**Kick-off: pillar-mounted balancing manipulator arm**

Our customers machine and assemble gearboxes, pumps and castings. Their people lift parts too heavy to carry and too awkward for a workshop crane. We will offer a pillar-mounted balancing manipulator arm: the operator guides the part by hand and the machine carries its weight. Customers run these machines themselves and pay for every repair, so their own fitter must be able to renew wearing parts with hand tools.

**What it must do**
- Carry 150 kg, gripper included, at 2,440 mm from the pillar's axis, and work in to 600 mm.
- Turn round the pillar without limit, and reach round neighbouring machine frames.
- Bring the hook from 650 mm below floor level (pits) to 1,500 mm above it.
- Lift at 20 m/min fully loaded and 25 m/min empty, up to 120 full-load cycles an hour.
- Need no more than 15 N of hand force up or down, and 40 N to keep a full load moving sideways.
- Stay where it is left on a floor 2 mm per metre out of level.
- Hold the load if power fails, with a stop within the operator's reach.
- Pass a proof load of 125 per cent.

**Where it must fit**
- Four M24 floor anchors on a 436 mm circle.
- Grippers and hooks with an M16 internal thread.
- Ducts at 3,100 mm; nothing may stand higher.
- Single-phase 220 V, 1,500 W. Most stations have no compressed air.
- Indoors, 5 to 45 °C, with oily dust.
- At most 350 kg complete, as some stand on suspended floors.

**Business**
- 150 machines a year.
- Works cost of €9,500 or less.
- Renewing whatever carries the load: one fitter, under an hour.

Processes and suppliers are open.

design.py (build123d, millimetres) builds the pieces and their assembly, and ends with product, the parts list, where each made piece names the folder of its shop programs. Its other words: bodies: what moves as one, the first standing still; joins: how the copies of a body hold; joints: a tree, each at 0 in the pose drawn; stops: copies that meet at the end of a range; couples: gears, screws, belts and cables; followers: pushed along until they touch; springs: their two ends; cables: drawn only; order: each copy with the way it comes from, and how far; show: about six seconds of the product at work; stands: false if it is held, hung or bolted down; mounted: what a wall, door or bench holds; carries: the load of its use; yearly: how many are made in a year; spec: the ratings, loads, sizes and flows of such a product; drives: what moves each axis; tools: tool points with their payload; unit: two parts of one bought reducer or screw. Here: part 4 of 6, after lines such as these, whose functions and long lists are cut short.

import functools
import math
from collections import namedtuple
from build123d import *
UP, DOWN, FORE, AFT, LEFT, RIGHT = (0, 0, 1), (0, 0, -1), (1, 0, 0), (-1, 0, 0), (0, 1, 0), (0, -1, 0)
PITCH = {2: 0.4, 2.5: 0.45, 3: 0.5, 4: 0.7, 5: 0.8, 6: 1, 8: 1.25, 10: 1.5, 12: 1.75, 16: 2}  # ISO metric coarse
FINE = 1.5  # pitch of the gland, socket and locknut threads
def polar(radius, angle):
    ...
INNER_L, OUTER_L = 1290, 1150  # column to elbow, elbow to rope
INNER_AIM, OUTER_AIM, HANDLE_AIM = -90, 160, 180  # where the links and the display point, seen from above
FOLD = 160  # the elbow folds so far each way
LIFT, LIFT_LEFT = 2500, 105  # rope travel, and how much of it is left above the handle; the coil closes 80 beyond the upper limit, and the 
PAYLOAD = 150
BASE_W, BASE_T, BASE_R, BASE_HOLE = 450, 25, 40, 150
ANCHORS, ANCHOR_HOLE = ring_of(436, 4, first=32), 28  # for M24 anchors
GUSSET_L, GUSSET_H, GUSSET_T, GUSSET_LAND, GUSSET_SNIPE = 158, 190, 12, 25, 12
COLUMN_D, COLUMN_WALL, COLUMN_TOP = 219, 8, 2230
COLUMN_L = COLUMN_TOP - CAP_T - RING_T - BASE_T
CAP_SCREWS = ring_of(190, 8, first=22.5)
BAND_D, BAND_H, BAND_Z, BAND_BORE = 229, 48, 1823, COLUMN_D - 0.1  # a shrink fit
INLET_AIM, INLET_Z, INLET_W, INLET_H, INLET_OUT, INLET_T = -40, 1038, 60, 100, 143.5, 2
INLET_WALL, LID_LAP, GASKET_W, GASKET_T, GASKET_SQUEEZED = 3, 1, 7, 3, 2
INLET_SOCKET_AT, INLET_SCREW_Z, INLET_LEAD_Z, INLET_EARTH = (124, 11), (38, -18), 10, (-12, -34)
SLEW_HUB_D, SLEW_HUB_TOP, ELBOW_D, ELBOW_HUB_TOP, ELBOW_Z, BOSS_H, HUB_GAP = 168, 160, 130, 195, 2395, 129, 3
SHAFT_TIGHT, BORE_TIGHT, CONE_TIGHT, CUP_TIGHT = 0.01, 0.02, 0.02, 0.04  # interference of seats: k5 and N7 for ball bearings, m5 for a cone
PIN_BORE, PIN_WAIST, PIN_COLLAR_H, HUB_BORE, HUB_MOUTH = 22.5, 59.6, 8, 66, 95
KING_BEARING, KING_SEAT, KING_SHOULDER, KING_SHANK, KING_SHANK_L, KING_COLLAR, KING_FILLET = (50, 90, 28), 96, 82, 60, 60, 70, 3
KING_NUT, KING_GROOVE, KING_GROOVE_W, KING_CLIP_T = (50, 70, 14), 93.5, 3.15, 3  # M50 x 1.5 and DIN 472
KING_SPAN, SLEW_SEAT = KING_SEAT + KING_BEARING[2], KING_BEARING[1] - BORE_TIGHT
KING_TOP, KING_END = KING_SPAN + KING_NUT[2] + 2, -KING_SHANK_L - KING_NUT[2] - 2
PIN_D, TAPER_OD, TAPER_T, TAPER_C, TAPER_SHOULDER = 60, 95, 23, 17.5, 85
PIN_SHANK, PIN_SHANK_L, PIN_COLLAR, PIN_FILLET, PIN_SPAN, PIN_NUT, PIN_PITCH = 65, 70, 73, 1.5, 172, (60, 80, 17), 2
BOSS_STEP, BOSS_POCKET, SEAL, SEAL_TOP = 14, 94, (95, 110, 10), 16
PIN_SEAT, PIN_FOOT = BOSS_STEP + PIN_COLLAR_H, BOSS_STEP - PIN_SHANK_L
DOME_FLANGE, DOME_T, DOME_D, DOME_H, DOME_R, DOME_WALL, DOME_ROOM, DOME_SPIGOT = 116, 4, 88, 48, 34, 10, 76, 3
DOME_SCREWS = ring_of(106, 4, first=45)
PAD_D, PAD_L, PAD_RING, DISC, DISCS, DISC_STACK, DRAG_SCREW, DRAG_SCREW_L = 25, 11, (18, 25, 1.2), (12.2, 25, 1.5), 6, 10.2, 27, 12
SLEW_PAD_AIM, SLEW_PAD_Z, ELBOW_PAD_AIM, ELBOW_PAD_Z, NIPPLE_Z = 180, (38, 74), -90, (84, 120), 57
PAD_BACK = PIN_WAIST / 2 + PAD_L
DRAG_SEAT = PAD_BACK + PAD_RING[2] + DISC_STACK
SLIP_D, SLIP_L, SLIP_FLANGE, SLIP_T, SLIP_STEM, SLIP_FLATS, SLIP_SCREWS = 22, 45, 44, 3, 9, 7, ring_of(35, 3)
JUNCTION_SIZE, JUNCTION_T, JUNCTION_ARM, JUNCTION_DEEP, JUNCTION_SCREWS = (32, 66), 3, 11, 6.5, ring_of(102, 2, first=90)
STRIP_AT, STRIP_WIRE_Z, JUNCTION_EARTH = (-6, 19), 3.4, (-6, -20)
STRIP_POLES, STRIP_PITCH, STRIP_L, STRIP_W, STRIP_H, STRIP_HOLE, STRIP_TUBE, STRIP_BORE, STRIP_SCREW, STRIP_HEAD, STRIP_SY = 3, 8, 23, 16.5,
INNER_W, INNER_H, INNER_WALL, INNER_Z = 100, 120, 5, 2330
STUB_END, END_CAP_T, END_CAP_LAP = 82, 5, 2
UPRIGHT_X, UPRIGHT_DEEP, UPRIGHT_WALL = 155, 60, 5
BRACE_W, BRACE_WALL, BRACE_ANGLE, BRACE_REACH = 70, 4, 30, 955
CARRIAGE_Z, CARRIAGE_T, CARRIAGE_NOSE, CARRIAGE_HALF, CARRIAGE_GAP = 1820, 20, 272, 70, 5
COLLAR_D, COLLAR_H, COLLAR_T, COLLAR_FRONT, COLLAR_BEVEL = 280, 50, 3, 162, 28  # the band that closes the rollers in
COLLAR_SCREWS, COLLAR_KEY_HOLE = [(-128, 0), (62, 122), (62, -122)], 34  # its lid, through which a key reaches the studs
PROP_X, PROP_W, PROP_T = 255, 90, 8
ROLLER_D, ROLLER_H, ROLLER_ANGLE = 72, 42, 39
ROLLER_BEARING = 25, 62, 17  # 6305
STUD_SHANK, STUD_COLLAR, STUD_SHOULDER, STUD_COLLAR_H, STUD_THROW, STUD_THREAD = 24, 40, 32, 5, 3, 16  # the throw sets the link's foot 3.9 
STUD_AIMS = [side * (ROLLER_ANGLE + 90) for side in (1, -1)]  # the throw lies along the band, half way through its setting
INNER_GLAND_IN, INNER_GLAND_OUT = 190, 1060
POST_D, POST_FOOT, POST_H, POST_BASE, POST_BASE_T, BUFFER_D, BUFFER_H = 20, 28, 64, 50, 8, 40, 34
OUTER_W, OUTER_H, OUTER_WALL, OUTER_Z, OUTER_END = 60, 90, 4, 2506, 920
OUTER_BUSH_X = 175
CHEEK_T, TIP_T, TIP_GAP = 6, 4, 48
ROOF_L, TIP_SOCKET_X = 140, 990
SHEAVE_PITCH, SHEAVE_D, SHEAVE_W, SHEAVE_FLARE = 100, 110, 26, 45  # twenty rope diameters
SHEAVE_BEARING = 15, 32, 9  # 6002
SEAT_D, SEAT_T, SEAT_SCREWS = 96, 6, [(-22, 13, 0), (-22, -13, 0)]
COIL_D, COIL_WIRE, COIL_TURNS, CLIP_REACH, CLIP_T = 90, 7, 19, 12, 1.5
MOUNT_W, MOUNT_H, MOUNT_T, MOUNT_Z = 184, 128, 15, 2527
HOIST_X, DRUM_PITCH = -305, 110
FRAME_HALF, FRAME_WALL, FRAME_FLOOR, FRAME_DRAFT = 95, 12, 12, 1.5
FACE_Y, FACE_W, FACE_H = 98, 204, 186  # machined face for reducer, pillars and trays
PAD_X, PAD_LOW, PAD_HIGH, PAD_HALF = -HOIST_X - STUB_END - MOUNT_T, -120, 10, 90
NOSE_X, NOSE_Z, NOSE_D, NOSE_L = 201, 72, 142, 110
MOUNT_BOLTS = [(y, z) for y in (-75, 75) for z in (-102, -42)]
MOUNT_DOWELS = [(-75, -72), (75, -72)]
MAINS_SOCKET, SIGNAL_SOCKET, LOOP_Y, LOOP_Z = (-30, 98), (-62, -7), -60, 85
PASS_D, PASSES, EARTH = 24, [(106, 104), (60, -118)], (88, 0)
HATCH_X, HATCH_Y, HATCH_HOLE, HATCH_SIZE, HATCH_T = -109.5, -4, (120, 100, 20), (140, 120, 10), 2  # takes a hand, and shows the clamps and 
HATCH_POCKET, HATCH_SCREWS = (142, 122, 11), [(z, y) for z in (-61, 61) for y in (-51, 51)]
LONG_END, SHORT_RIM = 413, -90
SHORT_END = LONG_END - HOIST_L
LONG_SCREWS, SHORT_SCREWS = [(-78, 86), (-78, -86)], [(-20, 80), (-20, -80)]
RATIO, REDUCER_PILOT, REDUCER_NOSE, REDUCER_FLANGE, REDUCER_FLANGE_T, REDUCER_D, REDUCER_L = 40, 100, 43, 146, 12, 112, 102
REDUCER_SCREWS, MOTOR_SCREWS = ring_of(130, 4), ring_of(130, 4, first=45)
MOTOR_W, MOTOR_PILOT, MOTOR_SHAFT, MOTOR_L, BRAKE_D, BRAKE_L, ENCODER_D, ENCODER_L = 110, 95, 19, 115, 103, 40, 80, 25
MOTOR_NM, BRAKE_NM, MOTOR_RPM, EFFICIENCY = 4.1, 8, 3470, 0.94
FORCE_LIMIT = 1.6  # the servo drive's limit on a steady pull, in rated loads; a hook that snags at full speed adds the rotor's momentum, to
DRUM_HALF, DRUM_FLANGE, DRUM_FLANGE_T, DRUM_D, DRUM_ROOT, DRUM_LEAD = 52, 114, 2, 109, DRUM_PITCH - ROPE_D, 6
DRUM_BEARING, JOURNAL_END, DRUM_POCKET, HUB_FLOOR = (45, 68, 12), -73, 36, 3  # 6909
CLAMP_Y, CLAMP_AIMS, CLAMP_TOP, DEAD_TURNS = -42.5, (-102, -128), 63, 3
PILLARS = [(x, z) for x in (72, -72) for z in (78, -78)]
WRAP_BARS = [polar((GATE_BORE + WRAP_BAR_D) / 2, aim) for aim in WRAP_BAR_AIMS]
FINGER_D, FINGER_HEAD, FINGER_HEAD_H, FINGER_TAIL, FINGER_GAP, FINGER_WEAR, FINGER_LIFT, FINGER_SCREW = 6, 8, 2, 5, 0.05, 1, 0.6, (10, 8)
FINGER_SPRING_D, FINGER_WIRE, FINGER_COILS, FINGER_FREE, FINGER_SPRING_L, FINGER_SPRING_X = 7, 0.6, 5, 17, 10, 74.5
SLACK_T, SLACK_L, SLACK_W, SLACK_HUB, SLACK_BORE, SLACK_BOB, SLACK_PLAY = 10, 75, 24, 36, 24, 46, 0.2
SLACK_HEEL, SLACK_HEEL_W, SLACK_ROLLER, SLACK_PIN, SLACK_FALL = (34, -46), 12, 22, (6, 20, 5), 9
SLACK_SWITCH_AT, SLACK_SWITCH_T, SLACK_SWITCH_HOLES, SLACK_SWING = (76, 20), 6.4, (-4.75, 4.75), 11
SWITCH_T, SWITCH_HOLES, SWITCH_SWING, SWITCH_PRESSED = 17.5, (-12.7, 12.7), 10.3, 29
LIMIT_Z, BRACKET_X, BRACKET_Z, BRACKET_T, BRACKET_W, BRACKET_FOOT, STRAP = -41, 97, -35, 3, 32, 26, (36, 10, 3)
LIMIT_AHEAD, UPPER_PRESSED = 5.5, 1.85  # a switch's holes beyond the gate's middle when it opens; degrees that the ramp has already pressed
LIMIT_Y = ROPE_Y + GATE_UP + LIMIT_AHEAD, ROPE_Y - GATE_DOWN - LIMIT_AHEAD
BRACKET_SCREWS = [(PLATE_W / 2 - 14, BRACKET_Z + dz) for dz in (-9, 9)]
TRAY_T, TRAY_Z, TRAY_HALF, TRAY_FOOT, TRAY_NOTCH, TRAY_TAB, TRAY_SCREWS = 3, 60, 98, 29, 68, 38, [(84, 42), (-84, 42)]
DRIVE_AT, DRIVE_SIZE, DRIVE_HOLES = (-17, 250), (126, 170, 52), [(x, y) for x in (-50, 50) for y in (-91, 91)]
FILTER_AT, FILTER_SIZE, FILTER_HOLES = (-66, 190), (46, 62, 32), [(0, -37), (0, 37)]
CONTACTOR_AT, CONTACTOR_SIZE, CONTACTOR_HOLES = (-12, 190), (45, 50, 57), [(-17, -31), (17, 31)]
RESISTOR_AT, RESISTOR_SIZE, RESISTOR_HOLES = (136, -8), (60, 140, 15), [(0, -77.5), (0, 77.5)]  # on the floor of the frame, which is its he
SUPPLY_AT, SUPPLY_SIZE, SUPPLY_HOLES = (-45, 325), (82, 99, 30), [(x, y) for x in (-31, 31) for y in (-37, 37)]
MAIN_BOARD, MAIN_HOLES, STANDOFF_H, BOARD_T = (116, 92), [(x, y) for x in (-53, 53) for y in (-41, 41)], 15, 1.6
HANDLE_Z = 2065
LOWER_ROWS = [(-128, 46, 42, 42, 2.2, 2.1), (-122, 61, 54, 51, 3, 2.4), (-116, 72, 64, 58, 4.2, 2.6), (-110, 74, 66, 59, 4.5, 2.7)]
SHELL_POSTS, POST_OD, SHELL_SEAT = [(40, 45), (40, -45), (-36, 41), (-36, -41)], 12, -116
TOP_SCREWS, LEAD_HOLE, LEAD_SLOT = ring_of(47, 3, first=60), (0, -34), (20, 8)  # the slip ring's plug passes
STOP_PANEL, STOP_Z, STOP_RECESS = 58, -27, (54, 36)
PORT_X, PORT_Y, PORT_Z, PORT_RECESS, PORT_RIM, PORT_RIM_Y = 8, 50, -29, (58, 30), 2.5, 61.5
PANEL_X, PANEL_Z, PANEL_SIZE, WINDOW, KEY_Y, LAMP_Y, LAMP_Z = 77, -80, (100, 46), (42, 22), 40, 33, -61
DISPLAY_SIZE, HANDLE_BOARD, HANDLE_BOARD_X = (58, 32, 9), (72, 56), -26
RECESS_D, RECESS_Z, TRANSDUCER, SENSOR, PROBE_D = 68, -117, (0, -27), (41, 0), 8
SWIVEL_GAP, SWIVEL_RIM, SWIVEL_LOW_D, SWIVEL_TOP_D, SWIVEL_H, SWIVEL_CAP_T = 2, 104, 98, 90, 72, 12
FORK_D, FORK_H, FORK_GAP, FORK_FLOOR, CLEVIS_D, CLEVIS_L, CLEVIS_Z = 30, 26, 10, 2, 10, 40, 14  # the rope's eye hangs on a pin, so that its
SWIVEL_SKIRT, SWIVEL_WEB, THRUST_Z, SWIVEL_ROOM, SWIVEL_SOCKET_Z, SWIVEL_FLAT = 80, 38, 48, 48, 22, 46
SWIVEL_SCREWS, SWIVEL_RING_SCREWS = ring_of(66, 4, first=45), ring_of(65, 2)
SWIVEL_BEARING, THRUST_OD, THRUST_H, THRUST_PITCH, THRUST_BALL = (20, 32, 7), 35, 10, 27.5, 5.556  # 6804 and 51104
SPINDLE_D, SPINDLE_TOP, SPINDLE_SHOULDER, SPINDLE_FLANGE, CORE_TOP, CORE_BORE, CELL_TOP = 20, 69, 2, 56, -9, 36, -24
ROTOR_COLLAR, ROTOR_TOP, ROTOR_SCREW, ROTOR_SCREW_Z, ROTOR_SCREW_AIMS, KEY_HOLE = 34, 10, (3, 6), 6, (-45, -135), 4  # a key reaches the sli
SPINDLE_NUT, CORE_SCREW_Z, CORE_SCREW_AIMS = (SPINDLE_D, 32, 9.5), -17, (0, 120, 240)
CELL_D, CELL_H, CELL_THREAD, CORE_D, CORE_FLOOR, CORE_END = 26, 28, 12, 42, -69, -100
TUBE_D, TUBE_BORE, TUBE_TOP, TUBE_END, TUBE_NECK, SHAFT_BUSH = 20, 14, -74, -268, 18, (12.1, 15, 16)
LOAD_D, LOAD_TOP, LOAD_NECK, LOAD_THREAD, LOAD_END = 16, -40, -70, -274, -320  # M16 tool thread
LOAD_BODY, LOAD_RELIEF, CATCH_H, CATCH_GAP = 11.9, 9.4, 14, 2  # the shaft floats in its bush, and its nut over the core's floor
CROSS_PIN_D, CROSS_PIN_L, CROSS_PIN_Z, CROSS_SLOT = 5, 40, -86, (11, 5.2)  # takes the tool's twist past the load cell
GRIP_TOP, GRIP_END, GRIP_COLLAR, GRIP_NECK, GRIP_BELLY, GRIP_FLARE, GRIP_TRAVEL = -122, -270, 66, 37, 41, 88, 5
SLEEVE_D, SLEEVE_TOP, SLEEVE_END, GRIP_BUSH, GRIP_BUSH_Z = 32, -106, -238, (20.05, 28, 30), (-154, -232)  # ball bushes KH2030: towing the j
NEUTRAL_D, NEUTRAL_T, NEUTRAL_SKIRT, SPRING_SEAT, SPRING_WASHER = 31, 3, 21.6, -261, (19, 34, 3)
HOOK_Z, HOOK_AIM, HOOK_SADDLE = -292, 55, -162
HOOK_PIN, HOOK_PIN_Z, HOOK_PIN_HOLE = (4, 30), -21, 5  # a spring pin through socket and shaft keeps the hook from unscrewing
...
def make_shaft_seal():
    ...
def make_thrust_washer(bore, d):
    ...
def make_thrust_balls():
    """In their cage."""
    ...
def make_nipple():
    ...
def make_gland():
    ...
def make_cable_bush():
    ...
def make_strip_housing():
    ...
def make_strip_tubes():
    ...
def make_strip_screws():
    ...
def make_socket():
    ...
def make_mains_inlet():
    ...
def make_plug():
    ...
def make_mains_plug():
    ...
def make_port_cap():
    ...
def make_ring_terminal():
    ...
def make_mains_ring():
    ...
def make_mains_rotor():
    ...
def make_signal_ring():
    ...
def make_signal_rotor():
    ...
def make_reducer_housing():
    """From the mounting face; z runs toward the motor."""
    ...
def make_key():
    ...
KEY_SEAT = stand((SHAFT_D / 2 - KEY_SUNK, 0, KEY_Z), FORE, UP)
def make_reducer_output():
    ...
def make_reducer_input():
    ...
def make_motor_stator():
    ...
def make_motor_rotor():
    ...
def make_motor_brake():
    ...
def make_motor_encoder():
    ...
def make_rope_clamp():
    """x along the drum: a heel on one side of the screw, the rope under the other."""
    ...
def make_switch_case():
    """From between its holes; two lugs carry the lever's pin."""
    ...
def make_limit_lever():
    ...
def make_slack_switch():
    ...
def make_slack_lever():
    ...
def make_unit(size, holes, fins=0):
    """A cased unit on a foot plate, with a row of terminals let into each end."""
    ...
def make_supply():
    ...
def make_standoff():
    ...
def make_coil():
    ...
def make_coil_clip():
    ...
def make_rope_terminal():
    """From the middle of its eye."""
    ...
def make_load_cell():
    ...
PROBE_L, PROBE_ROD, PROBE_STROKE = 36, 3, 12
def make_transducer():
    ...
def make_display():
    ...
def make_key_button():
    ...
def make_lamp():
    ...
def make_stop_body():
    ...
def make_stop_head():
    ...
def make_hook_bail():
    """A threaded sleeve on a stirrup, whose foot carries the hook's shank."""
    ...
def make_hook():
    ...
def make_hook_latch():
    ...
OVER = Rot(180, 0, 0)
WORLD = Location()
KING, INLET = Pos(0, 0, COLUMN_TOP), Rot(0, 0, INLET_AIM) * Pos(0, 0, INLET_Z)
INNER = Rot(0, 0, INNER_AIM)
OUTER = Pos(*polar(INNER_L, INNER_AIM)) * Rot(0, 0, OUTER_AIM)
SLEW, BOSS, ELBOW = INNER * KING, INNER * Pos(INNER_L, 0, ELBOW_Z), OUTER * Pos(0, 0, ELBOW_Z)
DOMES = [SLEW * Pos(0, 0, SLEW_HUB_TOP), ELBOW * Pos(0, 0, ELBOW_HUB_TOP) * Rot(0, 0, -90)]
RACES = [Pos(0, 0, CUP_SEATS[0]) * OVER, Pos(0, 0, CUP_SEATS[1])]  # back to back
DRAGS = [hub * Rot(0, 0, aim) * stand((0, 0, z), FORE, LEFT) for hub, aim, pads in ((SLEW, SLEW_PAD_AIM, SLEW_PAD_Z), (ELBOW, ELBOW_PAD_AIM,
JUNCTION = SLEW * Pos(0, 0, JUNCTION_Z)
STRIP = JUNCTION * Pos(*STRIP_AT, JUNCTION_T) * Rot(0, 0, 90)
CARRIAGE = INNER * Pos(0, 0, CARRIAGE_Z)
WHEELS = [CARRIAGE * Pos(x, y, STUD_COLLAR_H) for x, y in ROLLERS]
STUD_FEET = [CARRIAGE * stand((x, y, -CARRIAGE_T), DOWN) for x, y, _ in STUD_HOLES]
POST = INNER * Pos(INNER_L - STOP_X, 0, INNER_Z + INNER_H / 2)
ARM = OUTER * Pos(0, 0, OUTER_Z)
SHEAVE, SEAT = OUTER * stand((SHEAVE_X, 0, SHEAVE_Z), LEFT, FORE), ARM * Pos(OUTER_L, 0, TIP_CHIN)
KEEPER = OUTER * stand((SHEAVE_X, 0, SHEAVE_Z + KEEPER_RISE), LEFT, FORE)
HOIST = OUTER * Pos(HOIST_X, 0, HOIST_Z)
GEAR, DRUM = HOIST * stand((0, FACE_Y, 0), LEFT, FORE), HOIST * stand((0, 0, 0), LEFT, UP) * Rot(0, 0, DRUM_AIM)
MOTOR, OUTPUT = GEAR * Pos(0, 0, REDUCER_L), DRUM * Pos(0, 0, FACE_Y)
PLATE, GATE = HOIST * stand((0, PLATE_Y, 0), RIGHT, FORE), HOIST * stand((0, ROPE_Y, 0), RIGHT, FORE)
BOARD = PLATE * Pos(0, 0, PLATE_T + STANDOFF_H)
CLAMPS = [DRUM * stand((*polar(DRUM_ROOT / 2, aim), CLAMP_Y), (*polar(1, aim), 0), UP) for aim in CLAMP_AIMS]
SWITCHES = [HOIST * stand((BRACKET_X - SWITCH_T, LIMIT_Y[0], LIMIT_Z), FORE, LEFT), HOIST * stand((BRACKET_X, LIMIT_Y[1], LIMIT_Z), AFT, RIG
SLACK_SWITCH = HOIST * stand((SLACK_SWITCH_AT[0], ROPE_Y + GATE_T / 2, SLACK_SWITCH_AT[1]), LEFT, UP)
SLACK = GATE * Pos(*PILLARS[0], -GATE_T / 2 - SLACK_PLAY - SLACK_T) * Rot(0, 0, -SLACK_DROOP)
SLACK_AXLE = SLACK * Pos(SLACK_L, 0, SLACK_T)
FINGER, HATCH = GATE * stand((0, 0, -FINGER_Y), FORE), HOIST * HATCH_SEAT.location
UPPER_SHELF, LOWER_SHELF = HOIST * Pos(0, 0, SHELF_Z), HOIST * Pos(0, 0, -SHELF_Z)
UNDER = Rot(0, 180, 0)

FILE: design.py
DRIVE, FILTER, CONTACTOR, SUPPLY = UPPER_SHELF * Pos(*DRIVE_AT), *(LOWER_SHELF * Pos(*at) * UNDER for at in (FILTER_AT, CONTACTOR_AT, SUPPLY_AT))
RESISTOR = HOIST * stand((RESISTOR_AT[0], FRAME_HALF - FRAME_FLOOR, RESISTOR_AT[1]), RIGHT, FORE)
UNIT_FEET = [(DRIVE, DRIVE_HOLES), (FILTER, FILTER_HOLES), (CONTACTOR, [(-x, y) for x, y in CONTACTOR_HOLES])]
SWIVEL = OUTER * Pos(OUTER_L, 0, HANDLE_Z)
HANDLE = Pos(SWIVEL.position) * Rot(0, 0, HANDLE_AIM)
HOOK = HANDLE * Pos(0, 0, HOOK_Z) * Rot(0, 0, HOOK_AIM)
TERMINAL = SWIVEL * Pos(0, 0, SWIVEL_TOP + CLEVIS_Z)
CLEVIS = TERMINAL * stand((FORK_D / 2, 0, 0), FORE, UP)

ROTOR_SCREWS = [SWIVEL * stand((*polar((SPINDLE_D + SHAFT_TIGHT) / 2 + ROTOR_SCREW[1], aim), ROTOR_SCREW_Z), (*polar(1, aim), 0)) for aim in ROTOR_SCREW_AIMS]
PANEL, STOP = HANDLE * stand((PANEL_X, 0, PANEL_Z), FORE, LEFT), HANDLE * stand((STOP_PANEL, 0, STOP_Z), FORE, LEFT)
CARD = HANDLE * stand((HANDLE_BOARD_X, 0, BAND_HIGH - HANDLE_BOARD[1] / 2 - 0.2), AFT, RIGHT)
INLET_SOCKET = INLET * stand((*INLET_SOCKET_AT, -INLET_H / 2), DOWN, LEFT)
SOCKETS = [ARM * stand((TIP_SOCKET_X, 0, OUTER_UNDER), DOWN, FORE), HOIST * stand(LOOP_SOCKET[0], -LOOP_SOCKET[1], LOOP_SOCKET[1].cross(Vector(LEFT))),
           SWIVEL * stand((0, -SWIVEL_FLAT, SWIVEL_SOCKET_Z), RIGHT, UP), HANDLE * stand((PORT_X, PORT_Y, PORT_Z), LEFT, FORE), HOIST * stand((PAD_X, *SIGNAL_SOCKET), FORE, RIGHT)]
PLUGS = [socket * Pos(0, 0, -PLUG_IN) for socket in SOCKETS]
HOIST_INLET = HOIST * stand((NOSE_X, *MAINS_SOCKET), FORE, RIGHT)
MAINS_PLUG = HOIST_INLET * Pos(0, 0, MAINS_NOSE - MAINS_IN)
GLANDS = [INNER * Pos(INNER_GLAND_IN, 0, INNER_Z + INNER_H / 2), INNER * stand((INNER_GLAND_OUT, 0, INNER_UNDER), DOWN), *[dome * stand(DOME_GLAND, DOME_GLAND_WAY, LEFT) for dome in DOMES],
          KING * stand((0, 0, KING_END), DOWN)]
BUSHES = [INLET * stand((COLUMN_D / 2, 0, INLET_LEAD_Z), FORE), ARM * Pos(OUTER_BUSH_X, 0, OUTER_H / 2), HOIST * stand(LOOP_BUSH[0], -LOOP_BUSH[1])]
EARTHS = [Rot(0, 0, INLET_AIM) * Pos(0, 0, BASE_T) * stand(COLUMN_EARTH, (*polar(1, EARTH_AIM), 0), UP), HOIST * stand((EARTH[0], FACE_Y, EARTH[1]), LEFT, DOWN) * Rot(0, 0, -90),
          JUNCTION * Pos(*JUNCTION_EARTH, JUNCTION_T)]
CLIPS = ([SEAT * stand((x, y, -SEAT_T), DOWN, (x, y, 0)) for x, y, _ in CLIP_SCREWS] + [SWIVEL * stand((x, y, SWIVEL_TOP), UP, (x, y, 0)) for x, y, _ in CLIP_SCREWS])
CORE_SCREWS = [HANDLE * stand((*polar(CORE_D / 2, aim), CORE_SCREW_Z), (*polar(1, aim), 0)) for aim in CORE_SCREW_AIMS]
DOWEL_L, DOWEL_IN = 24, 11
ANCHOR_L = 60  # the anchors are bonded 210 deep in the floor; only what stands above it is drawn

if __name__ == "__main__":
    cup, cone, gland, socket, plug, circlip = make_taper_cup(), make_taper_cone(), make_gland(), make_socket(), make_plug(), make_circlip(25)
    spring, dome, gusset, roller, stud, stub, cheek = make_drag_spring(), make_pivot_cap(), make_gusset(), make_roller(), make_roller_stud(), make_stub_tube(), make_tip_cheek()
    pillar, post, spacer, pad, clip, case = make_pillar(), make_cover_post(), make_sheave_spacer(), make_drag_pad(), make_coil_clip(), make_switch_case()
    bar, strap = make_wrap_bar(), make_switch_strap()
    assembly = Compound(children=[
        make_base_plate(),  # Base plate-1
        Rot(0, 0, INLET_AIM) * Pos(0, 0, BASE_T) * make_column_tube(),  # Column tube-1
        *[Rot(0, 0, 45 + 90 * k) * stand((COLUMN_D / 2, GUSSET_T / 2, BASE_T), RIGHT, FORE) * gusset for k in range(4)],  # Gusset
        Pos(0, 0, BAND_Z) * make_roller_band(),  # Roller band-1
        Pos(0, 0, BASE_T + COLUMN_L) * make_column_ring(),  # Column ring-1
        *[Pos(x, y, ANCHOR_L) * make_rod(24, ANCHOR_L) for x, y, _ in ANCHORS],  # Anchor
        *[Pos(x, y, BASE_T) * make_ring(*WASHER[24]) for x, y, _ in ANCHORS],  # Anchor washer
        *[Pos(x, y, BASE_T + WASHER[24][2]) * make_nut(24, 36, 21.5) for x, y, _ in ANCHORS],  # Anchor nut
        KING * make_column_cap(),  # Column cap-1
        *[KING * Pos(p) * make_cap_screw(10, 35) for p in CAP_SCREWS],  # Cap bolt, thread lock
        INLET * make_inlet_box(),  # Inlet box-1
        INLET * stand((LID_X - GASKET_T, 0, 0), FORE, LEFT) * make_inlet_gasket(),  # Inlet gasket-1
        INLET * stand((LID_X, 0, 0), FORE, LEFT) * make_inlet_lid(),  # Inlet lid-1
        *[INLET * stand((INLET_OUT, 0, z), FORE) * make_cap_screw(5, 40) for z in INLET_SCREW_Z],  # Inlet screw
        *[INLET * stand((COLUMN_D / 2, 0, z), FORE) * make_ring(5.3, 8, LID_X - COLUMN_D / 2) for z in INLET_SCREW_Z],  # Inlet spacer
        *[place * make_mains_inlet() for place in (INLET_SOCKET, HOIST_INLET)],  # Mains inlet
        MAINS_PLUG * make_mains_plug(),  # Mains plug-1
        *[place * Pos(0, 0, -t) * OVER * make_nut(16, 19, 2.8) for place, t in ((INLET_SOCKET, INLET_WALL), (SOCKETS[3], PANEL_T))],  # Socket nut
        *[place * make_ring_terminal() for place in EARTHS],  # Earth terminal
        *[place * Pos(0, 0, TERMINAL_T) * make_ring(*TOOTHED_WASHER) for place in EARTHS],  # Earth washer
        *[place * Pos(0, 0, TERMINAL_T + TOOTHED_WASHER[2]) * make_button_screw(5, 10) for place in EARTHS],  # Earth screw
        *[place * make_cable_bush() for place in BUSHES],  # Cable bush
        KING * make_king_pin(),  # King pin-1
        *[KING * Pos(0, 0, z) * make_slotted_nut(*KING_NUT) for z in (-KING_SHANK_L - KING_NUT[2], KING_SPAN)],  # King nut
        KING * Pos(0, 0, KING_SEAT) * make_inner_ring(*KING_BEARING),  # Slew bearing inner ring-1
        SLEW * Pos(0, 0, KING_SEAT) * make_outer_ring(*KING_BEARING),  # Slew bearing outer ring-1
        SLEW * Pos(0, 0, KING_SPAN + 0.05) * make_bore_circlip(),  # Slew circlip-1
        BOSS * make_pivot_pin(),  # Pivot pin-1
        *[BOSS * Pos(0, 0, z) * make_slotted_nut(*PIN_NUT) for z in (PIN_FOOT - PIN_NUT[2], PIN_SPAN)],  # Pivot nut
        *[BOSS * race * cone for race in RACES],  # Pivot bearing cone
        *[ELBOW * race * cup for race in RACES],  # Pivot bearing cup
        ELBOW * Pos(0, 0, SEAL_TOP) * OVER * make_shaft_seal(),  # Pivot seal-1
        *[place * Pos(0, 0, PIN_WAIST / 2) * pad for place in DRAGS],  # Drag pad
        *[place * Pos(0, 0, PAD_BACK) * make_ring(*PAD_RING) for place in DRAGS],  # Drag washer
        *[place * Pos(0, 0, DRAG_SEAT - DISC_STACK) * spring for place in DRAGS],  # Drag spring
        *[place * Pos(0, 0, DRAG_SEAT + DRAG_SCREW_L) * make_set_screw(DRAG_SCREW, DRAG_SCREW_L) for place in DRAGS],  # Drag screw, locking patch
        ELBOW * Rot(0, 0, ELBOW_PAD_AIM) * stand((ELBOW_D / 2, 0, NIPPLE_Z), FORE) * make_nipple(),  # Grease nipple-1
        *[place * dome for place in DOMES],  # Pivot cap
        *[place * Pos(x, y, DOME_T) * make_button_screw(4, 10) for place in DOMES for x, y, _ in DOME_SCREWS],  # Pivot cap screw
        KING * Pos(0, 0, KING_TOP) * make_mains_ring(),  # Mains slip ring-1
        SLEW * Pos(0, 0, KING_TOP) * make_mains_rotor(),  # Mains slip ring rotor-1
        *[KING * Pos(x, y, KING_TOP + SLIP_T) * make_pan_screw(3, 8) for x, y, _ in SLIP_SCREWS],  # Mains ring screw
        JUNCTION * make_terminal_plate(),  # Terminal plate-1
        *[JUNCTION * Pos(x, y, JUNCTION_T) * make_pan_screw(3, 8) for x, y, _ in JUNCTION_SCREWS],  # Terminal plate screw
        STRIP * make_strip_housing(),  # Terminal strip-1
        STRIP * make_strip_tubes(),  # Terminal strip tubes-1
        STRIP * make_strip_screws(),  # Terminal strip screws-1
        *[JUNCTION * Pos(x, y, z + STRIP_DECK) * make_pan_screw(2.5, 10) for x, y, z in STRIP_SCREWS],  # Strip screw
        SLEW * make_slew_hub(),  # Slew hub-1
        INNER * Pos(0, 0, INNER_Z) * make_inner_tube(),  # Inner tube-1
        BOSS * make_elbow_boss(),  # Elbow boss-1
        INNER * Pos(INNER_L, 0, INNER_Z) * stub,  # Stub tube-1
        INNER * stand((INNER_L + STUB_END, 0, INNER_Z), FORE, LEFT) * make_end_cap(),  # End cap-1
        CARRIAGE * Pos(UPRIGHT_X, 0) * make_upright(),  # Upright-1
        INNER * Pos(UPRIGHT_FACE, 0, INNER_UNDER - BRACE_RUN * BRACE_SLOPE) * Rot(0, -BRACE_ANGLE, 0) * make_brace(),  # Brace-1
        CARRIAGE * Pos(0, 0, -CARRIAGE_T) * make_roller_plate(),  # Roller plate-1
        CARRIAGE * make_collar_band(),  # Collar band-1
        CARRIAGE * Pos(0, 0, COLLAR_H) * make_collar_lid(),  # Collar lid-1
        *[CARRIAGE * Pos(x, y) * make_ring(5.3, 8, COLLAR_H) for x, y in COLLAR_SCREWS],  # Collar spacer
        *[CARRIAGE * Pos(x, y, COLLAR_H + COLLAR_T) * make_cap_screw(5, 60) for x, y in COLLAR_SCREWS],  # Collar screw
        CARRIAGE * stand((PROP_X, 0, 0), FORE, LEFT) * make_brace_prop(),  # Brace prop-1
        POST * make_stop_post(),  # Stop post-1
        POST * Pos(0, 0, POST_H - BUFFER_H) * make_stop_buffer(),  # Stop buffer-1
        *[place * roller for place in WHEELS],  # Roller
        *[place * Pos(0, 0, -STUD_COLLAR_H) * Rot(0, 0, aim) * stud for place, aim in zip(WHEELS, STUD_AIMS)],  # Roller stud
        *[place * Pos(0, 0, z) * make_inner_ring(*ROLLER_BEARING) for place in WHEELS for z in (0, ROLLER_H - ROLLER_BEARING[2])],  # Roller bearing inner ring
        *[place * Pos(0, 0, z) * make_outer_ring(*ROLLER_BEARING) for place in WHEELS for z in (0, ROLLER_H - ROLLER_BEARING[2])],  # Roller bearing outer ring
        *[place * Pos(0, 0, ROLLER_H + 0.05) * circlip for place in WHEELS],  # Roller circlip
        *[place * make_ring(*STUD_WASHER) for place in STUD_FEET],  # Stud washer
        *[place * Pos(0, 0, STUD_WASHER[2]) * make_nut(16, 24, 14.8) for place in STUD_FEET],  # Stud nut, thread lock
        *[place * gland for place in GLANDS],  # Gland
        ELBOW * make_elbow_hub(),  # Elbow hub-1
        ARM * make_outer_tube(),  # Outer tube-1
        ARM * make_haunch(),  # Haunch-1
        ARM * Pos(RAMP_FROM.X, 0, RAMP_FROM.Y) * Rot(0, -RAMP_ANGLE, 0) * make_haunch_ramp(),  # Haunch ramp-1
        *[ARM * stand((0, y, 0), RIGHT, FORE) * cheek for y in (TIP_GAP / 2 + CHEEK_T, -TIP_GAP / 2)],  # Tip cheek
        ARM * make_tip_floor(),  # Tip floor-1
        ARM * Pos(OUTER_END, 0, OUTER_H / 2) * Rot(0, -ROOF_ANGLE, 0) * Pos(0, 0, -TIP_T) * make_tip_roof(),  # Tip roof-1
        OUTER * Pos(0, 0, MOUNT_Z) * Rot(0, 0, 180) * stub,  # Stub tube-2
        OUTER * stand((-STUB_END - MOUNT_T, 0, MOUNT_Z), FORE, LEFT) * make_hoist_plate(),  # Hoist plate-1
        SHEAVE * make_sheave(),  # Sheave-1
        SHEAVE * Pos(0, 0, OUTER_W / 2) * make_sheave_axle(),  # Sheave axle-1
        *[SHEAVE * side * Pos(0, 0, SHEAVE_W / 2) * spacer for side in (WORLD, OVER)],  # Sheave spacer
        *[SHEAVE * side * Pos(0, 0, SHEAVE_W / 2 - SHEAVE_BEARING[2]) * make_inner_ring(*SHEAVE_BEARING) for side in (WORLD, OVER)],  # Sheave bearing inner ring
        *[SHEAVE * side * Pos(0, 0, SHEAVE_W / 2 - SHEAVE_BEARING[2]) * make_outer_ring(*SHEAVE_BEARING) for side in (WORLD, OVER)],  # Sheave bearing outer ring
        SHEAVE * OVER * Pos(0, 0, OUTER_W / 2 + 0.45) * make_circlip(15),  # Sheave circlip-1
        KEEPER * Pos(0, 0, -TIP_GAP / 2) * make_ring(6.4, 10, TIP_GAP),  # Rope keeper-1
        KEEPER * Pos(0, 0, OUTER_W / 2) * make_cap_screw(6, 70),  # Keeper screw-1
        KEEPER * OVER * Pos(0, 0, OUTER_W / 2) * make_lock_nut(6),  # Keeper nut-1
        SEAT * make_coil_seat(),  # Coil seat-1
        SEAT * make_rope_eye(),  # Rope eye-1
        *[SEAT * stand((x, y, -SEAT_T), DOWN) * make_button_screw(5, 10) for x, y, _ in SEAT_SCREWS],  # Seat screw
        *[place * socket for place in SOCKETS],  # Signal socket
        *[place * plug for place in (*PLUGS[:3], PLUGS[4])],  # Signal plug
        PLUGS[3] * make_port_cap(),  # Port cap-1
        HOIST * make_hoist_frame(),  # Hoist frame-1
        *[HOIST * stand((PAD_X - DOWEL_IN, y, z), FORE) * make_dowel(8, DOWEL_L) for y, z in MOUNT_DOWELS],  # Hoist dowel
        *[HOIST * stand((PAD_X + MOUNT_T, y, z), FORE) * make_ring(*WASHER[12]) for y, z in MOUNT_BOLTS],  # Hoist washer
        *[HOIST * stand((PAD_X + MOUNT_T + WASHER[12][2], y, z), FORE) * make_cap_screw(12, 35) for y, z in MOUNT_BOLTS],  # Hoist bolt, thread lock
        *[HOIST * stand((x, FACE_Y, z), LEFT) * pillar for x, z in PILLARS],  # Pillar
        *[HOIST * stand((x, FACE_Y, z), LEFT) * bar for x, z in WRAP_BARS],  # Wrap bar
        GEAR * make_reducer_housing(),  # Reducer housing-1
        OUTPUT * make_reducer_output(),  # Reducer output-1
        GEAR * make_reducer_input(),  # Reducer input-1
        *[GEAR * Pos(x, y, REDUCER_FLANGE_T) * make_cap_screw(8, 25) for x, y, _ in REDUCER_SCREWS],  # Reducer screw, thread lock
        MOTOR * make_motor_stator(),  # Motor stator-1
        MOTOR * make_motor_rotor(),  # Motor rotor-1
        MOTOR * make_motor_brake(),  # Motor brake-1
        MOTOR * make_motor_encoder(),  # Motor encoder-1
        *[MOTOR * Pos(x, y, REDUCER_FLANGE_T) * make_cap_screw(8, 22) for x, y, _ in MOTOR_SCREWS],  # Motor screw, thread lock
        OUTPUT * KEY_SEAT * make_key(),  # Drum key-1
        DRUM * make_drum(),  # Drum-1
        DRUM * Pos(0, 0, HUB_FLOOR) * OVER * make_end_washer(),  # End washer-1
        DRUM * Pos(0, 0, HUB_FLOOR - END_WASHER_T) * OVER * make_cap_screw(10, 25),  # End bolt, thread lock-1
        *[place * make_rope_clamp() for place in CLAMPS],  # Rope clamp
        *[place * Pos(0, 0, CLAMP_TOP - DRUM_ROOT / 2) * make_cap_screw(6, 20) for place in CLAMPS],  # Rope clamp screw, thread lock
        PLATE * make_bearing_plate(),  # Bearing plate-1
        PLATE * make_inner_ring(*DRUM_BEARING),  # Drum bearing inner ring-1
        PLATE * make_outer_ring(*DRUM_BEARING),  # Drum bearing outer ring-1
        PLATE * Pos(0, 0, PLATE_T + 0.05) * make_circlip(45),  # Drum circlip-1
        *[PLATE * Pos(x, z, PLATE_T) * make_ring(6.4, 17, 3) for x, z in PILLARS],  # Pillar washer
        *[PLATE * Pos(x, z, PLATE_T + 3) * make_cap_screw(6, 16) for x, z in PILLARS],  # Pillar screw, thread lock
        GATE * make_drum_gate(),  # Drum gate-1
        GATE * Pos(PILLARS[0]) * make_gate_sleeve(),  # Gate sleeve-1
        FINGER * Pos(0, 0, FINGER_X) * make_gate_finger(),  # Gate finger-1
        FINGER * Pos(0, 0, FINGER_SPRING_X) * make_finger_spring(),  # Finger spring-1
        FINGER * Pos(0, 0, FINGER_SCREW_X + FINGER_SCREW[1]) * make_set_screw(*FINGER_SCREW),  # Finger screw, locking patch-1
        SLACK * make_slack_arm(),  # Slack arm-1
        SLACK_AXLE * Pos(0, 0, SLACK_PLAY) * make_slack_roller(),  # Slack roller-1
        SLACK_AXLE * make_shoulder_screw(),  # Slack roller screw, thread lock-1
        HOIST * make_switch_bracket(),  # Switch bracket-1
        *[PLATE * Pos(x, z, PLATE_T + BRACKET_T) * make_ring(*WASHER[4]) for x, z in BRACKET_SCREWS],  # Bracket washer
        *[PLATE * Pos(x, z, PLATE_T + BRACKET_T + WASHER[4][2]) * make_button_screw(4, 12) for x, z in BRACKET_SCREWS],  # Bracket screw, thread lock
        *[place * case for place in SWITCHES],  # Switch
        SLACK_SWITCH * make_slack_switch(),  # Slack switch-1
        *[place * Location(SWITCH_HINGE, -pressed) * Pos(-Vector(SWITCH_HINGE)) * make_limit_lever() for place, pressed in zip(SWITCHES, (UPPER_PRESSED, 0))],  # Limit lever
        SLACK_SWITCH * make_slack_lever(),  # Slack lever-1
        *[HOIST * stand((BRACKET_X - SWITCH_T, y, LIMIT_Z), AFT, LEFT) * strap for y in LIMIT_Y],  # Switch strap
        *[HOIST * stand((BRACKET_X + BRACKET_T, y, z), FORE) * make_ring(*WASHER[4]) for y, z in LIMIT_SCREWS],  # Switch washer
        *[HOIST * stand((BRACKET_X + BRACKET_T + WASHER[4][2], y, z), FORE) * make_cap_screw(4, 25) for y, z in LIMIT_SCREWS],  # Switch screw, thread lock
        *[SLACK_SWITCH * Pos(x, 0, SLACK_SWITCH_T) * make_cap_screw(2, 12) for x in SLACK_SWITCH_HOLES],  # Slack switch screw
        *[PLATE * Pos(x, z, PLATE_T) * make_standoff() for x, z in MAIN_HOLES],  # Standoff
        BOARD * make_main_board(),  # Main board-1
        *[BOARD * Pos(x, z, BOARD_T) * make_pan_screw(3, 6) for x, z in MAIN_HOLES],  # Board screw
        *[PLATE * Pos(x, z, PLATE_T) * post for x, z in SHORT_SCREWS],  # Cover post
        *[PLATE * stand((x, z, 0), DOWN) * make_cap_screw(5, 20) for x, z in SHORT_SCREWS],  # Post screw
        HOIST * make_drive_tray(),  # Drive tray-1
        HOIST * make_supply_tray(),  # Supply tray-1
        *[HOIST * stand((x, FACE_Y + TRAY_T, side * z), LEFT) * make_cap_screw(6, 16) for side in (1, -1) for x, z in TRAY_SCREWS],  # Tray screw, thread lock
        DRIVE * make_unit(DRIVE_SIZE, DRIVE_HOLES, fins=12),  # Servo drive-1
        FILTER * make_unit(FILTER_SIZE, FILTER_HOLES),  # Mains filter-1
        CONTACTOR * make_unit(CONTACTOR_SIZE, UNIT_FEET[2][1]),  # Contactor-1
        RESISTOR * make_unit(RESISTOR_SIZE, RESISTOR_HOLES, fins=5),  # Braking resistor-1
        *[RESISTOR * Pos(x, y, UNIT_FOOT) * make_button_screw(4, 12) for x, y in RESISTOR_HOLES],  # Resistor screw, thread lock
        *[place * Pos(x, y, UNIT_FOOT) * make_button_screw(4, 6) for place, holes in UNIT_FEET for x, y in holes],  # Unit screw, thread lock
        SUPPLY * make_supply(),  # Power supply-1
        *[SUPPLY * stand((x, y, -TRAY_T), DOWN) * make_pan_screw(3, 6) for x, y in SUPPLY_HOLES],  # Supply screw

        HOIST * make_long_cover(),  # Long cover-1
        HOIST * make_short_cover(),  # Short cover-1
        *[HOIST * stand((x, y, z), (0, y, 0)) * make_button_screw(5, 10) for y, spots in ((LONG_END, LONG_SCREWS), (SHORT_END, SHORT_SCREWS)) for x, z in spots],  # Cover screw
        *[HOIST * stand(p, out) * make_button_screw(4, 12) for p, out in RIM_SCREWS],  # Rim screw
        HATCH * make_clamp_hatch(),  # Clamp hatch-1
        *[HATCH * Pos(x, y, HATCH_T) * make_button_screw(4, 10) for x, y in HATCH_SCREWS],  # Hatch screw
        SWIVEL * make_coil(),  # Coiled cable-1
        *[place * clip for place in CLIPS],  # Coil clip
        *[place * Pos(0, 0, CLIP_T) * make_cap_screw(5, 8) for place in CLIPS],  # Clip screw
        SWIVEL * make_swivel_body(),  # Swivel body-1
        SWIVEL * stand(SWIVEL_PLUG, SWIVEL_PLUG_WAY) * make_button_screw(6, 8),  # Swivel plug-1
        SWIVEL * Pos(0, 0, SWIVEL_H) * make_swivel_cap(),  # Swivel cap-1
        *[SWIVEL * Pos(x, y, SWIVEL_TOP) * make_cap_screw(6, 25) for x, y, _ in SWIVEL_SCREWS],  # Swivel screw, thread lock
        TERMINAL * make_rope_terminal(),  # Rope terminal-1
        CLEVIS * make_clevis_pin(),  # Clevis pin-1
        CLEVIS * Pos(0, 0, -FORK_D) * OVER * make_ring(*WASHER[10]),  # Clevis washer-1
        CLEVIS * stand((0, CLEVIS_D / 2, CLEVIS_END - CLEVIS_L), LEFT, FORE) * make_split_pin(),  # Split pin-1
        SWIVEL * make_signal_ring(),  # Signal slip ring-1
        SWIVEL * make_signal_rotor(),  # Signal slip ring rotor-1
        *[place * make_set_screw(*ROTOR_SCREW) for place in ROTOR_SCREWS],  # Rotor screw, thread lock
        *[SWIVEL * stand((x, y, SWIVEL_WEB - 2), DOWN) * make_cap_screw(4, 8) for x, y, _ in SWIVEL_RING_SCREWS],  # Signal ring screw, thread lock
        HANDLE * Pos(0, 0, SWIVEL_WEB) * make_inner_ring(*SWIVEL_BEARING),  # Swivel bearing inner ring-1
        SWIVEL * Pos(0, 0, SWIVEL_WEB) * make_outer_ring(*SWIVEL_BEARING),  # Swivel bearing outer ring-1
        SWIVEL * Pos(0, 0, THRUST_Z) * make_thrust_washer(SPINDLE_D + 1, THRUST_OD),  # Thrust bearing housing washer-1
        SWIVEL * Pos(0, 0, THRUST_Z) * make_thrust_balls(),  # Thrust bearing balls-1
        HANDLE * Pos(0, 0, THRUST_Z + THRUST_H) * Rot(180, 0, 0) * make_thrust_washer(SPINDLE_D, THRUST_OD - 0.2),  # Thrust bearing shaft washer-1
        HANDLE * Pos(0, 0, THRUST_Z + THRUST_H) * make_slotted_nut(*SPINDLE_NUT),  # Spindle nut-1
        HANDLE * make_spindle(),  # Spindle-1
        HANDLE * Pos(0, 0, CELL_TOP) * make_load_cell(),  # Load cell-1
        HANDLE * Pos(0, 0, CORE_FLOOR + CATCH_GAP) * make_flange_nut(),  # Catch nut-1
        HANDLE * make_load_shaft(),  # Load shaft-1
        HANDLE * stand((0, -CROSS_PIN_L / 2, CROSS_PIN_Z), LEFT) * make_dowel(CROSS_PIN_D, CROSS_PIN_L),  # Cross pin-1
        HANDLE * make_handle_core(),  # Handle core-1
        *[place * make_cap_screw(5, 8) for place in CORE_SCREWS],  # Core screw, thread lock
        HANDLE * make_guide_tube(),  # Guide tube-1
        HANDLE * Pos(0, 0, TUBE_END) * make_ring(*SHAFT_BUSH),  # Shaft bush-1
        HANDLE * make_upper_shell(),  # Upper shell-1
        HANDLE * make_head_band(),  # Head band-1
        HANDLE * make_lower_shell(),  # Lower shell-1
        *[HANDLE * Pos(p) * make_button_screw(4, 10) for p in TOP_SCREWS],  # Head screw
        *[HANDLE * stand((x, y, BAND_HIGH + PEG_H + 0.2), DOWN) * make_insert() for x, y in SHELL_POSTS],  # Shell insert
        *[HANDLE * stand((x, y, SHELL_SEAT), DOWN) * make_cap_screw(4, 75) for x, y in SHELL_POSTS],  # Shell screw
        STOP * make_stop_body(),  # Stop button-1
        STOP * make_stop_head(),  # Stop button head-1
        STOP * Pos(0, 0, -PANEL_T) * OVER * make_nut(16, 19, 2.5),  # Stop button nut-1
        PANEL * Pos(0, 0, -PANEL_T) * make_display(),  # Display-1
        *[PANEL * Pos(side * KEY_Y, 0) * make_key_button() for side in (1, -1)],  # Key
        *[PANEL * Pos(side * KEY_Y, 0, -PANEL_T) * OVER * make_nut(12, 14, 2) for side in (1, -1)],  # Key nut
        *[PANEL * Pos(side * LAMP_Y, LAMP_Z - PANEL_Z, -PANEL_T - 1) * make_lamp() for side in (1, -1)],  # Lamp
        CARD * make_handle_board(),  # Handle board-1
        HANDLE * Pos(*SENSOR, LOWER_ROWS[0][0]) * make_dowel(PROBE_D, 25),  # Hand sensor-1
        HANDLE * Pos(*TRANSDUCER, PROBE_SEAT) * make_transducer(),  # Transducer-1
        HANDLE * Pos(*TRANSDUCER, GRIP_TOP) * make_dowel(PROBE_ROD, PROBE_L - 4),  # Transducer rod-1
        HANDLE * stand((TRANSDUCER[0], TRANSDUCER[1] - PROBE_D / 2 - 6.5, PROBE_SCREW_Z), RIGHT) * make_pan_screw(2.9, 6.5),  # Transducer screw-1
        HANDLE * make_grip_sleeve(),  # Grip sleeve-1
        HANDLE * make_grip(),  # Grip-1
        *[HANDLE * Pos(0, 0, z) * make_ring(*GRIP_BUSH) for z in GRIP_BUSH_Z],  # Grip bush
        HANDLE * Pos(0, 0, UPPER_SEAT) * make_upper_spring(),  # Upper spring-1
        HANDLE * make_neutral_ring(),  # Neutral ring-1
        HANDLE * Pos(0, 0, SPRING_SEAT) * make_lower_spring(),  # Lower spring-1
        HANDLE * Pos(0, 0, SPRING_SEAT) * OVER * make_ring(*SPRING_WASHER),  # Spring washer-1
        HANDLE * Pos(0, 0, SPRING_SEAT - SPRING_WASHER[2] - 1.25) * make_circlip(TUBE_NECK),  # Grip circlip-1
        HOOK * make_nut(16, 24, 14.8),  # Hook nut-1
        HOOK * make_hook_bail(),  # Hook bail-1
        HOOK * make_hook(),  # Hook-1
        HOOK * make_hook_latch(),  # Hook latch-1
        HOOK * stand((0, HOOK_PIN[1] / 2, HOOK_PIN_Z), LEFT, FORE) * make_spring_pin(),  # Hook pin-1
    ])

# ---------------------------------------------------------------- product
YELLOW, BLACK, GREY = "#e8a010 paint", "#17181a paint", "#2b2c2f paint"
S235, S355, ALU, SHEET = "mild steel S235", "structural steel S355", "aluminium 6061-T6", "aluminium 5052-H32"
PAY_OUT = math.pi * DRUM_PITCH / 360  # rope for each degree of the drum
DRUM_RANGE = [-LIFT_LEFT / PAY_OUT, (LIFT - LIFT_LEFT) / PAY_OUT]
FOLDED = (OUTER_AIM - INNER_AIM + 180) % 360 - 180
ELBOW_RANGE = [-FOLD - FOLDED, FOLD - FOLDED]
LOAD = round(PAYLOAD * 9.81)
TORQUE_LIMIT = round(FORCE_LIMIT * LOAD * DRUM_PITCH / 2000)


def at(place, *point):
    return [round(v, 3) + 0 for v in (place * Pos(*point or (0, 0, 0))).position]


def way(place, direction=UP):
    return [round(v, 6) + 0 for v in (place * Pos(Vector(direction).normalized())).position - place.position]


def each(name, *numbers):
    """Copies of a piece: the first so many, or from one number to another."""
    return [f"{name}-{k}" for k in range(numbers[0] if len(numbers) > 1 else 1, numbers[-1] + 1)]


def one(*names):
    return [name if name[-1].isdigit() else f"{name}-1" for name in names]


def made(material, finish, *names, **more):
    return {name: {"folder": name.lower().replace(" ", "_"), "material": material, "finish": finish, **more} for name in names}


def bought(what, material, finish, grams, *threads, **more):
    return {"bought": what, "material": material, "finish": finish, "grams": grams, **({"threads": list(threads)} if threads else {}), **more}


def thread(male, d, pitch, z0, z1, x=0, y=0):
    return {"male": male, "d": d, "pitch": pitch, "from": [x, y, z0], "to": [x, y, z1]}


def join(kind, first, *others):
    return [[*one(first, other), kind] for other in others]


def put(copies, place=WORLD, direction=UP, travel=60):
    return {"put": [c if c[0] == "@" else one(c)[0] for c in ([copies] if isinstance(copies, str) else copies)], "from": way(place, direction), "travel": travel}


def led_in(copies, place, *moves):
    return {"put": [c if c[0] == "@" else one(c)[0] for c in copies], "path": [[round(v * Vector(m).length, 3) for v in way(place, m)] for m in moves]}


def group(name, first, *steps):
    return {"group": name, "steps": [{"put": one(*[first] if isinstance(first, str) else first)}, *steps]}


def run(body, place, bend, *corners):
    """Stations of a cable that follows straight runs, with a bend of that radius at each corner."""
    points = [Vector(c) for c in corners]
    ways = [(b - a).normalized() for a, b in zip(points, points[1:])]
    stations = [(points[0], ways[0])]
    for corner, before, after in zip(points[1:], ways, ways[1:]):
        back = bend * math.tan(math.radians(before.get_angle(after)) / 2)
        stations += [(corner - before * back, before), (corner + after * back, after)]
    stations.append((points[-1], ways[-1]))
    return [[body, at(place, *p), way(place, d)] for k, (p, d) in enumerate(stations) if k == 0 or (p - stations[k - 1][0]).dot(d) > 0.5]


def cable(d, *runs, finish="black rubber"):
    return {"d": d, "finish": finish, "through": [station for part in runs for station in part]}


def lead(d, body, place, *corners, finish="black rubber"):
    return cable(d, run(body, place, 3.2 * d, *corners), finish=finish)


def seen(frame, place, *point):
    """A point of one place in the coordinates of another."""
    return (frame.inverse() * place * Pos(*point)).position


REDUCER = f"planetary reducer {RATIO}:1, two stages, frame 115, 200 N m, emergency stop 500 N m"
SERVO = f"servo motor 220 V 1.3 kW, {MOTOR_NM} N m, flange {MOTOR_W}, with {BRAKE_NM} N m 24 V brake and absolute encoder"
TAPER, THRUST = "taper roller bearing 32012, 60 x 95 x 23", "thrust ball bearing 51104, 20 x 35 x 10"
SPHERICAL = "sealed spherical roller bearing BS2-2210-2RS, 50 x 90 x 28"
MAINS_RING, SIGNAL_RING = "capsule slip ring 3 x 15 A 250 V, 22 mm, driven by flats, with 2 m of sheathed stator lead", "through-bore slip ring 8 x 2 A 24 V, bore 20"
SWITCH = "precision limit switch, short roller lever, changeover, gold contacts 0.1 A 30 V, 1.6 N, trips at 30.2 +-0.4, overtravel 2.4"
SMALL_SWITCH, ROLLER_RACE = "small lever limit switch, changeover, gold contacts 0.1 A 30 V, 0.08 N", "sealed ball bearing 6305-2RS, 25 x 62 x 17"
STOP_BUTTON = "low emergency stop button 16 mm, 26 mm head, twist release, 2 NC 3 A 30 V"
PROBE, SWIVEL_HOOK = "linear potentiometer 5 kohm, 12 mm stroke, spring return 1 N, 8 mm body, 3-core lead", "swivel load hook with latch, grade 80, 1 t, M16 socket with cross hole"
TERMINALS, TERMINAL_SPOTS = "terminal strip, 3 poles, 2.5 mm2, 450 V, 24 A", [(k * STRIP_PITCH, side * STRIP_SY) for k in (-1, 0, 1) for side in (-1, 1)]
RACE = "bearing steel 100Cr6", "ground steel"
SOCKET_THREADS = thread(True, 16, FINE, -SOCKET_TAIL, 0), thread(False, 12, 1, -5, SOCKET_FACE)
STANDARD = {
    "ISO4762 M10x35": ["Cap bolt, thread lock"], "ISO4762 M5x40": ["Inlet screw"], "ISO4762 M5x60": ["Collar screw"], "ISO7380 M5x10": ["Earth screw", "Seat screw", "Cover screw"], "ISO4026 M10x8": ["Finger screw, locking patch"],
    "ISO7380 M4x10": ["Pivot cap screw", "Head screw", "Hatch screw"], "ISO7045 M3x8": ["Mains ring screw", "Terminal plate screw"], "ISO4032 M16": ["Hook nut"],
    f"ROD M24x{ANCHOR_L}": ["Anchor"], "ISO7089 M24": ["Anchor washer"], "ISO4032 M24": ["Anchor nut"], "GLAND M16": ["Gland"], "ISO4762 M6x70": ["Keeper screw"], "ISO7040 M6": ["Keeper nut"],
    "ISO7089 M4": ["Bracket washer", "Switch washer"], "BEARING 6002": ["Sheave bearing inner ring", "Sheave bearing outer ring"],
    "BEARING 6804": ["Swivel bearing inner ring", "Swivel bearing outer ring"], f"ISO2338 8x{DOWEL_L}": ["Hoist dowel"], "ISO7089 M12": ["Hoist washer"], "ISO4762 M12x35": ["Hoist bolt, thread lock"],
    "ISO4762 M8x25": ["Reducer screw, thread lock"], "ISO4762 M8x22": ["Motor screw, thread lock"], "ISO4762 M10x25": ["End bolt, thread lock"], "ISO4762 M6x20": ["Rope clamp screw, thread lock"], "ISO4762 M6x16": ["Pillar screw, thread lock", "Tray screw, thread lock"],
    "ISO4762 M4x25": ["Switch screw, thread lock"], "ISO4762 M2x12": ["Slack switch screw"], "ISO7045 M3x6": ["Board screw", "Supply screw"], "ISO4762 M5x20": ["Post screw"], "ISO7380 M4x6": ["Unit screw, thread lock"],
    "ISO7380 M4x12": ["Rim screw", "Resistor screw, thread lock", "Bracket screw, thread lock"], "ISO7045 M2.5x10": ["Strip screw"], "ISO4026 M3x6": ["Rotor screw, thread lock"], f"ISO2338 {CROSS_PIN_D}x{CROSS_PIN_L}": ["Cross pin"],
    "ISO4762 M5x8": ["Clip screw", "Core screw, thread lock"], "ISO4762 M6x25": ["Swivel screw, thread lock"], "ISO7089 M10": ["Clevis washer"], "ISO4762 M4x8": ["Signal ring screw, thread lock"], "INSERT M4x8": ["Shell insert"],
    "ISO4762 M4x75": ["Shell screw"], "ISO7380 M6x8": ["Swivel plug"], "LED 3": ["Lamp"], "TAPPING 2.9x6.5": ["Transducer screw"]}

PIECES = {
    **made(S235, YELLOW, "Base plate", "Gusset", "Inlet lid", "End cap", "Roller plate", "Collar band", "Collar lid", "Brace prop", "Stop post", "Haunch", "Haunch ramp", "Tip cheek", "Tip floor", "Tip roof", "Hoist plate"),
    **made(S355, YELLOW, "Column tube", "Inlet box", "Column ring", "Roller band", "Column cap", "Slew hub", "Elbow boss", "Elbow hub", "Inner tube", "Stub tube", "Upright", "Brace", "Outer tube"),
    **made("steel C45", YELLOW, "Roller"),
    **made("alloy steel 42CrMo4", "bright steel", "King pin", "Pivot pin", "Spindle"),  # all 42CrMo4 is bought quenched and tempered
    **made("alloy steel 42CrMo4", "blackened steel", "Roller stud", threads=[thread(True, STUD_THREAD, PITCH[16], STUD_END, -CARRIAGE_T, STUD_THROW)]),
    **made("alloy steel 42CrMo4", "zinc steel", "Load shaft", threads=[thread(True, LOAD_D, PITCH[16], LOAD_END, LOAD_THREAD), thread(True, CELL_THREAD, PITCH[12], LOAD_NECK, LOAD_TOP)]),
    **made("steel C45", "blackened steel", "Drum", "Sheave axle", "End washer", "Rope eye"),
    **made("stainless steel 303", "stainless steel", "Pillar", "Wrap bar"),
    **made("hardened shaft steel", "ground steel", "Guide tube"),
    **made("phosphor bronze", "bronze", "Gate finger"),
    **made("acetal (POM)", "white plastic", "Drag pad", "Sheave", "Drum gate", "Gate sleeve", "Slack roller", "Neutral ring"),
    **made("foam", "black rubber", "Inlet gasket"),
    **made("rubber", "black rubber", "Stop buffer"),
    **made(ALU, GREY, "Pivot cap"),
    **made(ALU, "#1c1c1e paint", "Coil seat", "Swivel body", "Swivel cap"),
    **made(ALU, "aluminium", "Sheave spacer", "Bearing plate", "Slack arm", "Cover post", "Grip sleeve", "Handle core"),
    **made("aluminium A356", BLACK, "Hoist frame"),
    **made(SHEET, BLACK, "Clamp hatch"),
    **made("ABS V0", "#0e1020 plastic", "Long cover", "Short cover"),  # gloss sheet
    **made("galvanised steel DX51D", "zinc steel", "Switch bracket", "Switch strap", "Drive tray", "Supply tray", "Terminal plate"),
    **made("FR4", "green plastic", "Main board", "Handle board"),
    **made("PA12", YELLOW, "Upper shell", "Lower shell"),
    **made("PA12", GREY, "Head band"),
    **made("rubber NBR", "#26272a rubber", "Grip"),
    **made("spring steel", "bright steel", "Upper spring", "Lower spring", "Finger spring"),
    **{name: {"bought": what} for what, names in STANDARD.items() for name in names},
    "Mains inlet": bought("circular power inlet M12 S, male, 2 pins + PE, panel, 630 V, 12 A", "brass", "nickel", 24, SOCKET_THREADS[0], thread(True, 12, 1, SOCKET_FACE, MAINS_NOSE)),
    "Mains plug": bought("circular power cable plug M12 S, female, 2 poles + PE, angled, 630 V, 12 A", "pa66", "black plastic", 26, thread(False, 12, 1, 0, MAINS_IN)),
    "Signal socket": bought("circular connector M12 A, 8 pins, panel, front mount, flying leads, 30 V, 2 A", "brass", "nickel", 21, *SOCKET_THREADS),
    "Signal plug": bought("circular cable plug M12 A, 8 pins, angled, 30 V, 2 A", "pa66", "black plastic", 23, thread(True, 12, 1, 0, 8.5)),
    "Port cap": bought("screw cap M12 x 1", "pa66", "black plastic", 3, thread(True, 12, 1, 0, 8.5)),
    "Socket nut": bought("hex lock nut M16x1.5, 19 across flats, 2.8 high", "brass", "nickel", 2.6, thread(False, 16, FINE, 0, 2.8)),
    "Earth terminal": bought("earth ring lug for an M5 stud, crimped on 1.5 mm2", "copper", "tin", 0.9),
    "Earth washer": bought("toothed lock washer DIN 6798 A M5, 5.3 x 10 x 0.6", "spring steel", "zinc steel", 0.25),
    "Cable bush": bought("push-in cable bush for a 20 mm hole, bore 16", "rubber", "black rubber", 2),
    "Inlet spacer": bought("steel round spacer M5 x 32, plain, outside 8", "steel", "zinc steel", 7),
    "Collar spacer": bought("steel round spacer M5 x 50, plain, outside 8", "steel", "zinc steel", 11),
    "Terminal strip": bought(TERMINALS, "pa6", "white plastic", 2.6),
    "Terminal strip tubes": bought(TERMINALS, "brass", "brass", 2.9, *[thread(False, STRIP_SCREW, PITCH[STRIP_SCREW], 4.8, 5.42, *spot) for spot in TERMINAL_SPOTS]),
    "Terminal strip screws": bought(TERMINALS, "zinc steel", "zinc steel", 1.1, *[thread(True, STRIP_SCREW, PITCH[STRIP_SCREW], 4.8, 9.75, *spot) for spot in TERMINAL_SPOTS]),
    "King nut": bought("self-locking slotted shaft nut M50 x 1.5, 70 x 14", "steel", "blackened steel", 195, thread(False, KING_NUT[0], FINE, 0, KING_NUT[2])),
    "Pivot nut": bought("self-locking slotted shaft nut M60 x 2, 80 x 17", "steel", "blackened steel", 270, thread(False, PIN_D, PIN_PITCH, 0, PIN_NUT[2])),
    "Spindle nut": bought("self-locking slotted shaft nut M20 x 1, 32 x 9.5", "steel", "blackened steel", 30, thread(False, SPINDLE_D, 1, 0, SPINDLE_NUT[2])),
    "Slew bearing inner ring": bought(SPHERICAL, *RACE, 220), "Slew bearing outer ring": bought(SPHERICAL, *RACE, 480),
    "Slew circlip": bought("bore circlip DIN 472 90 x 3, groove 93.5 x 3.15", "spring steel", "blackened spring steel", 35, flexible=True),
    "Pivot bearing cone": bought(TAPER, *RACE, 420), "Pivot bearing cup": bought(TAPER, *RACE, 170),
    "Pivot seal": bought("rotary shaft seal 95 x 110 x 10, type A, nbr", "rubber", "black rubber", 50),
    "Drag washer": bought("support ring DIN 988 S 18 x 25 x 1.2", "spring steel", "blackened steel", 2.2),
    "Drag spring": bought("stack of six disc springs DIN 2093 A 25, laid alternately, 12.3 free, 2930 N", "spring steel", "blackened spring steel", 26.4),
    "Drag screw, locking patch": bought("headless hexagon socket set screw M27 x 1.5, 12 long, flat point, with locking patch", "steel", "blackened steel", 46, thread(True, DRAG_SCREW, FINE, -DRAG_SCREW_L, 0)),
    "Catch nut": bought("self-locking flange nut M12, all metal, class 8, zinc plated, DIN 6927", "steel", "zinc steel", 24, thread(False, 12, PITCH[12], 0, CATCH_H)),
    "Slack roller screw, thread lock": bought("shoulder screw ISO 7379 6 x 20, M5", "steel", "blackened steel", 8.2, thread(True, SLACK_PIN[2], PITCH[5], -9.5, -2.4)),
    "Roller bearing inner ring": bought(ROLLER_RACE, *RACE, 75), "Roller bearing outer ring": bought(ROLLER_RACE, *RACE, 155),
    "Grease nipple": bought("straight cone grease nipple M6", "zinc steel", "zinc steel", 3.1, thread(True, 6, 1, -5.5, 0)),
    "Mains slip ring": bought(MAINS_RING, "pa66", "black plastic", 45), "Mains slip ring rotor": bought(MAINS_RING, "pa66", "black plastic", 20),
    "Signal slip ring": bought(SIGNAL_RING, "aluminium", "aluminium", 120),
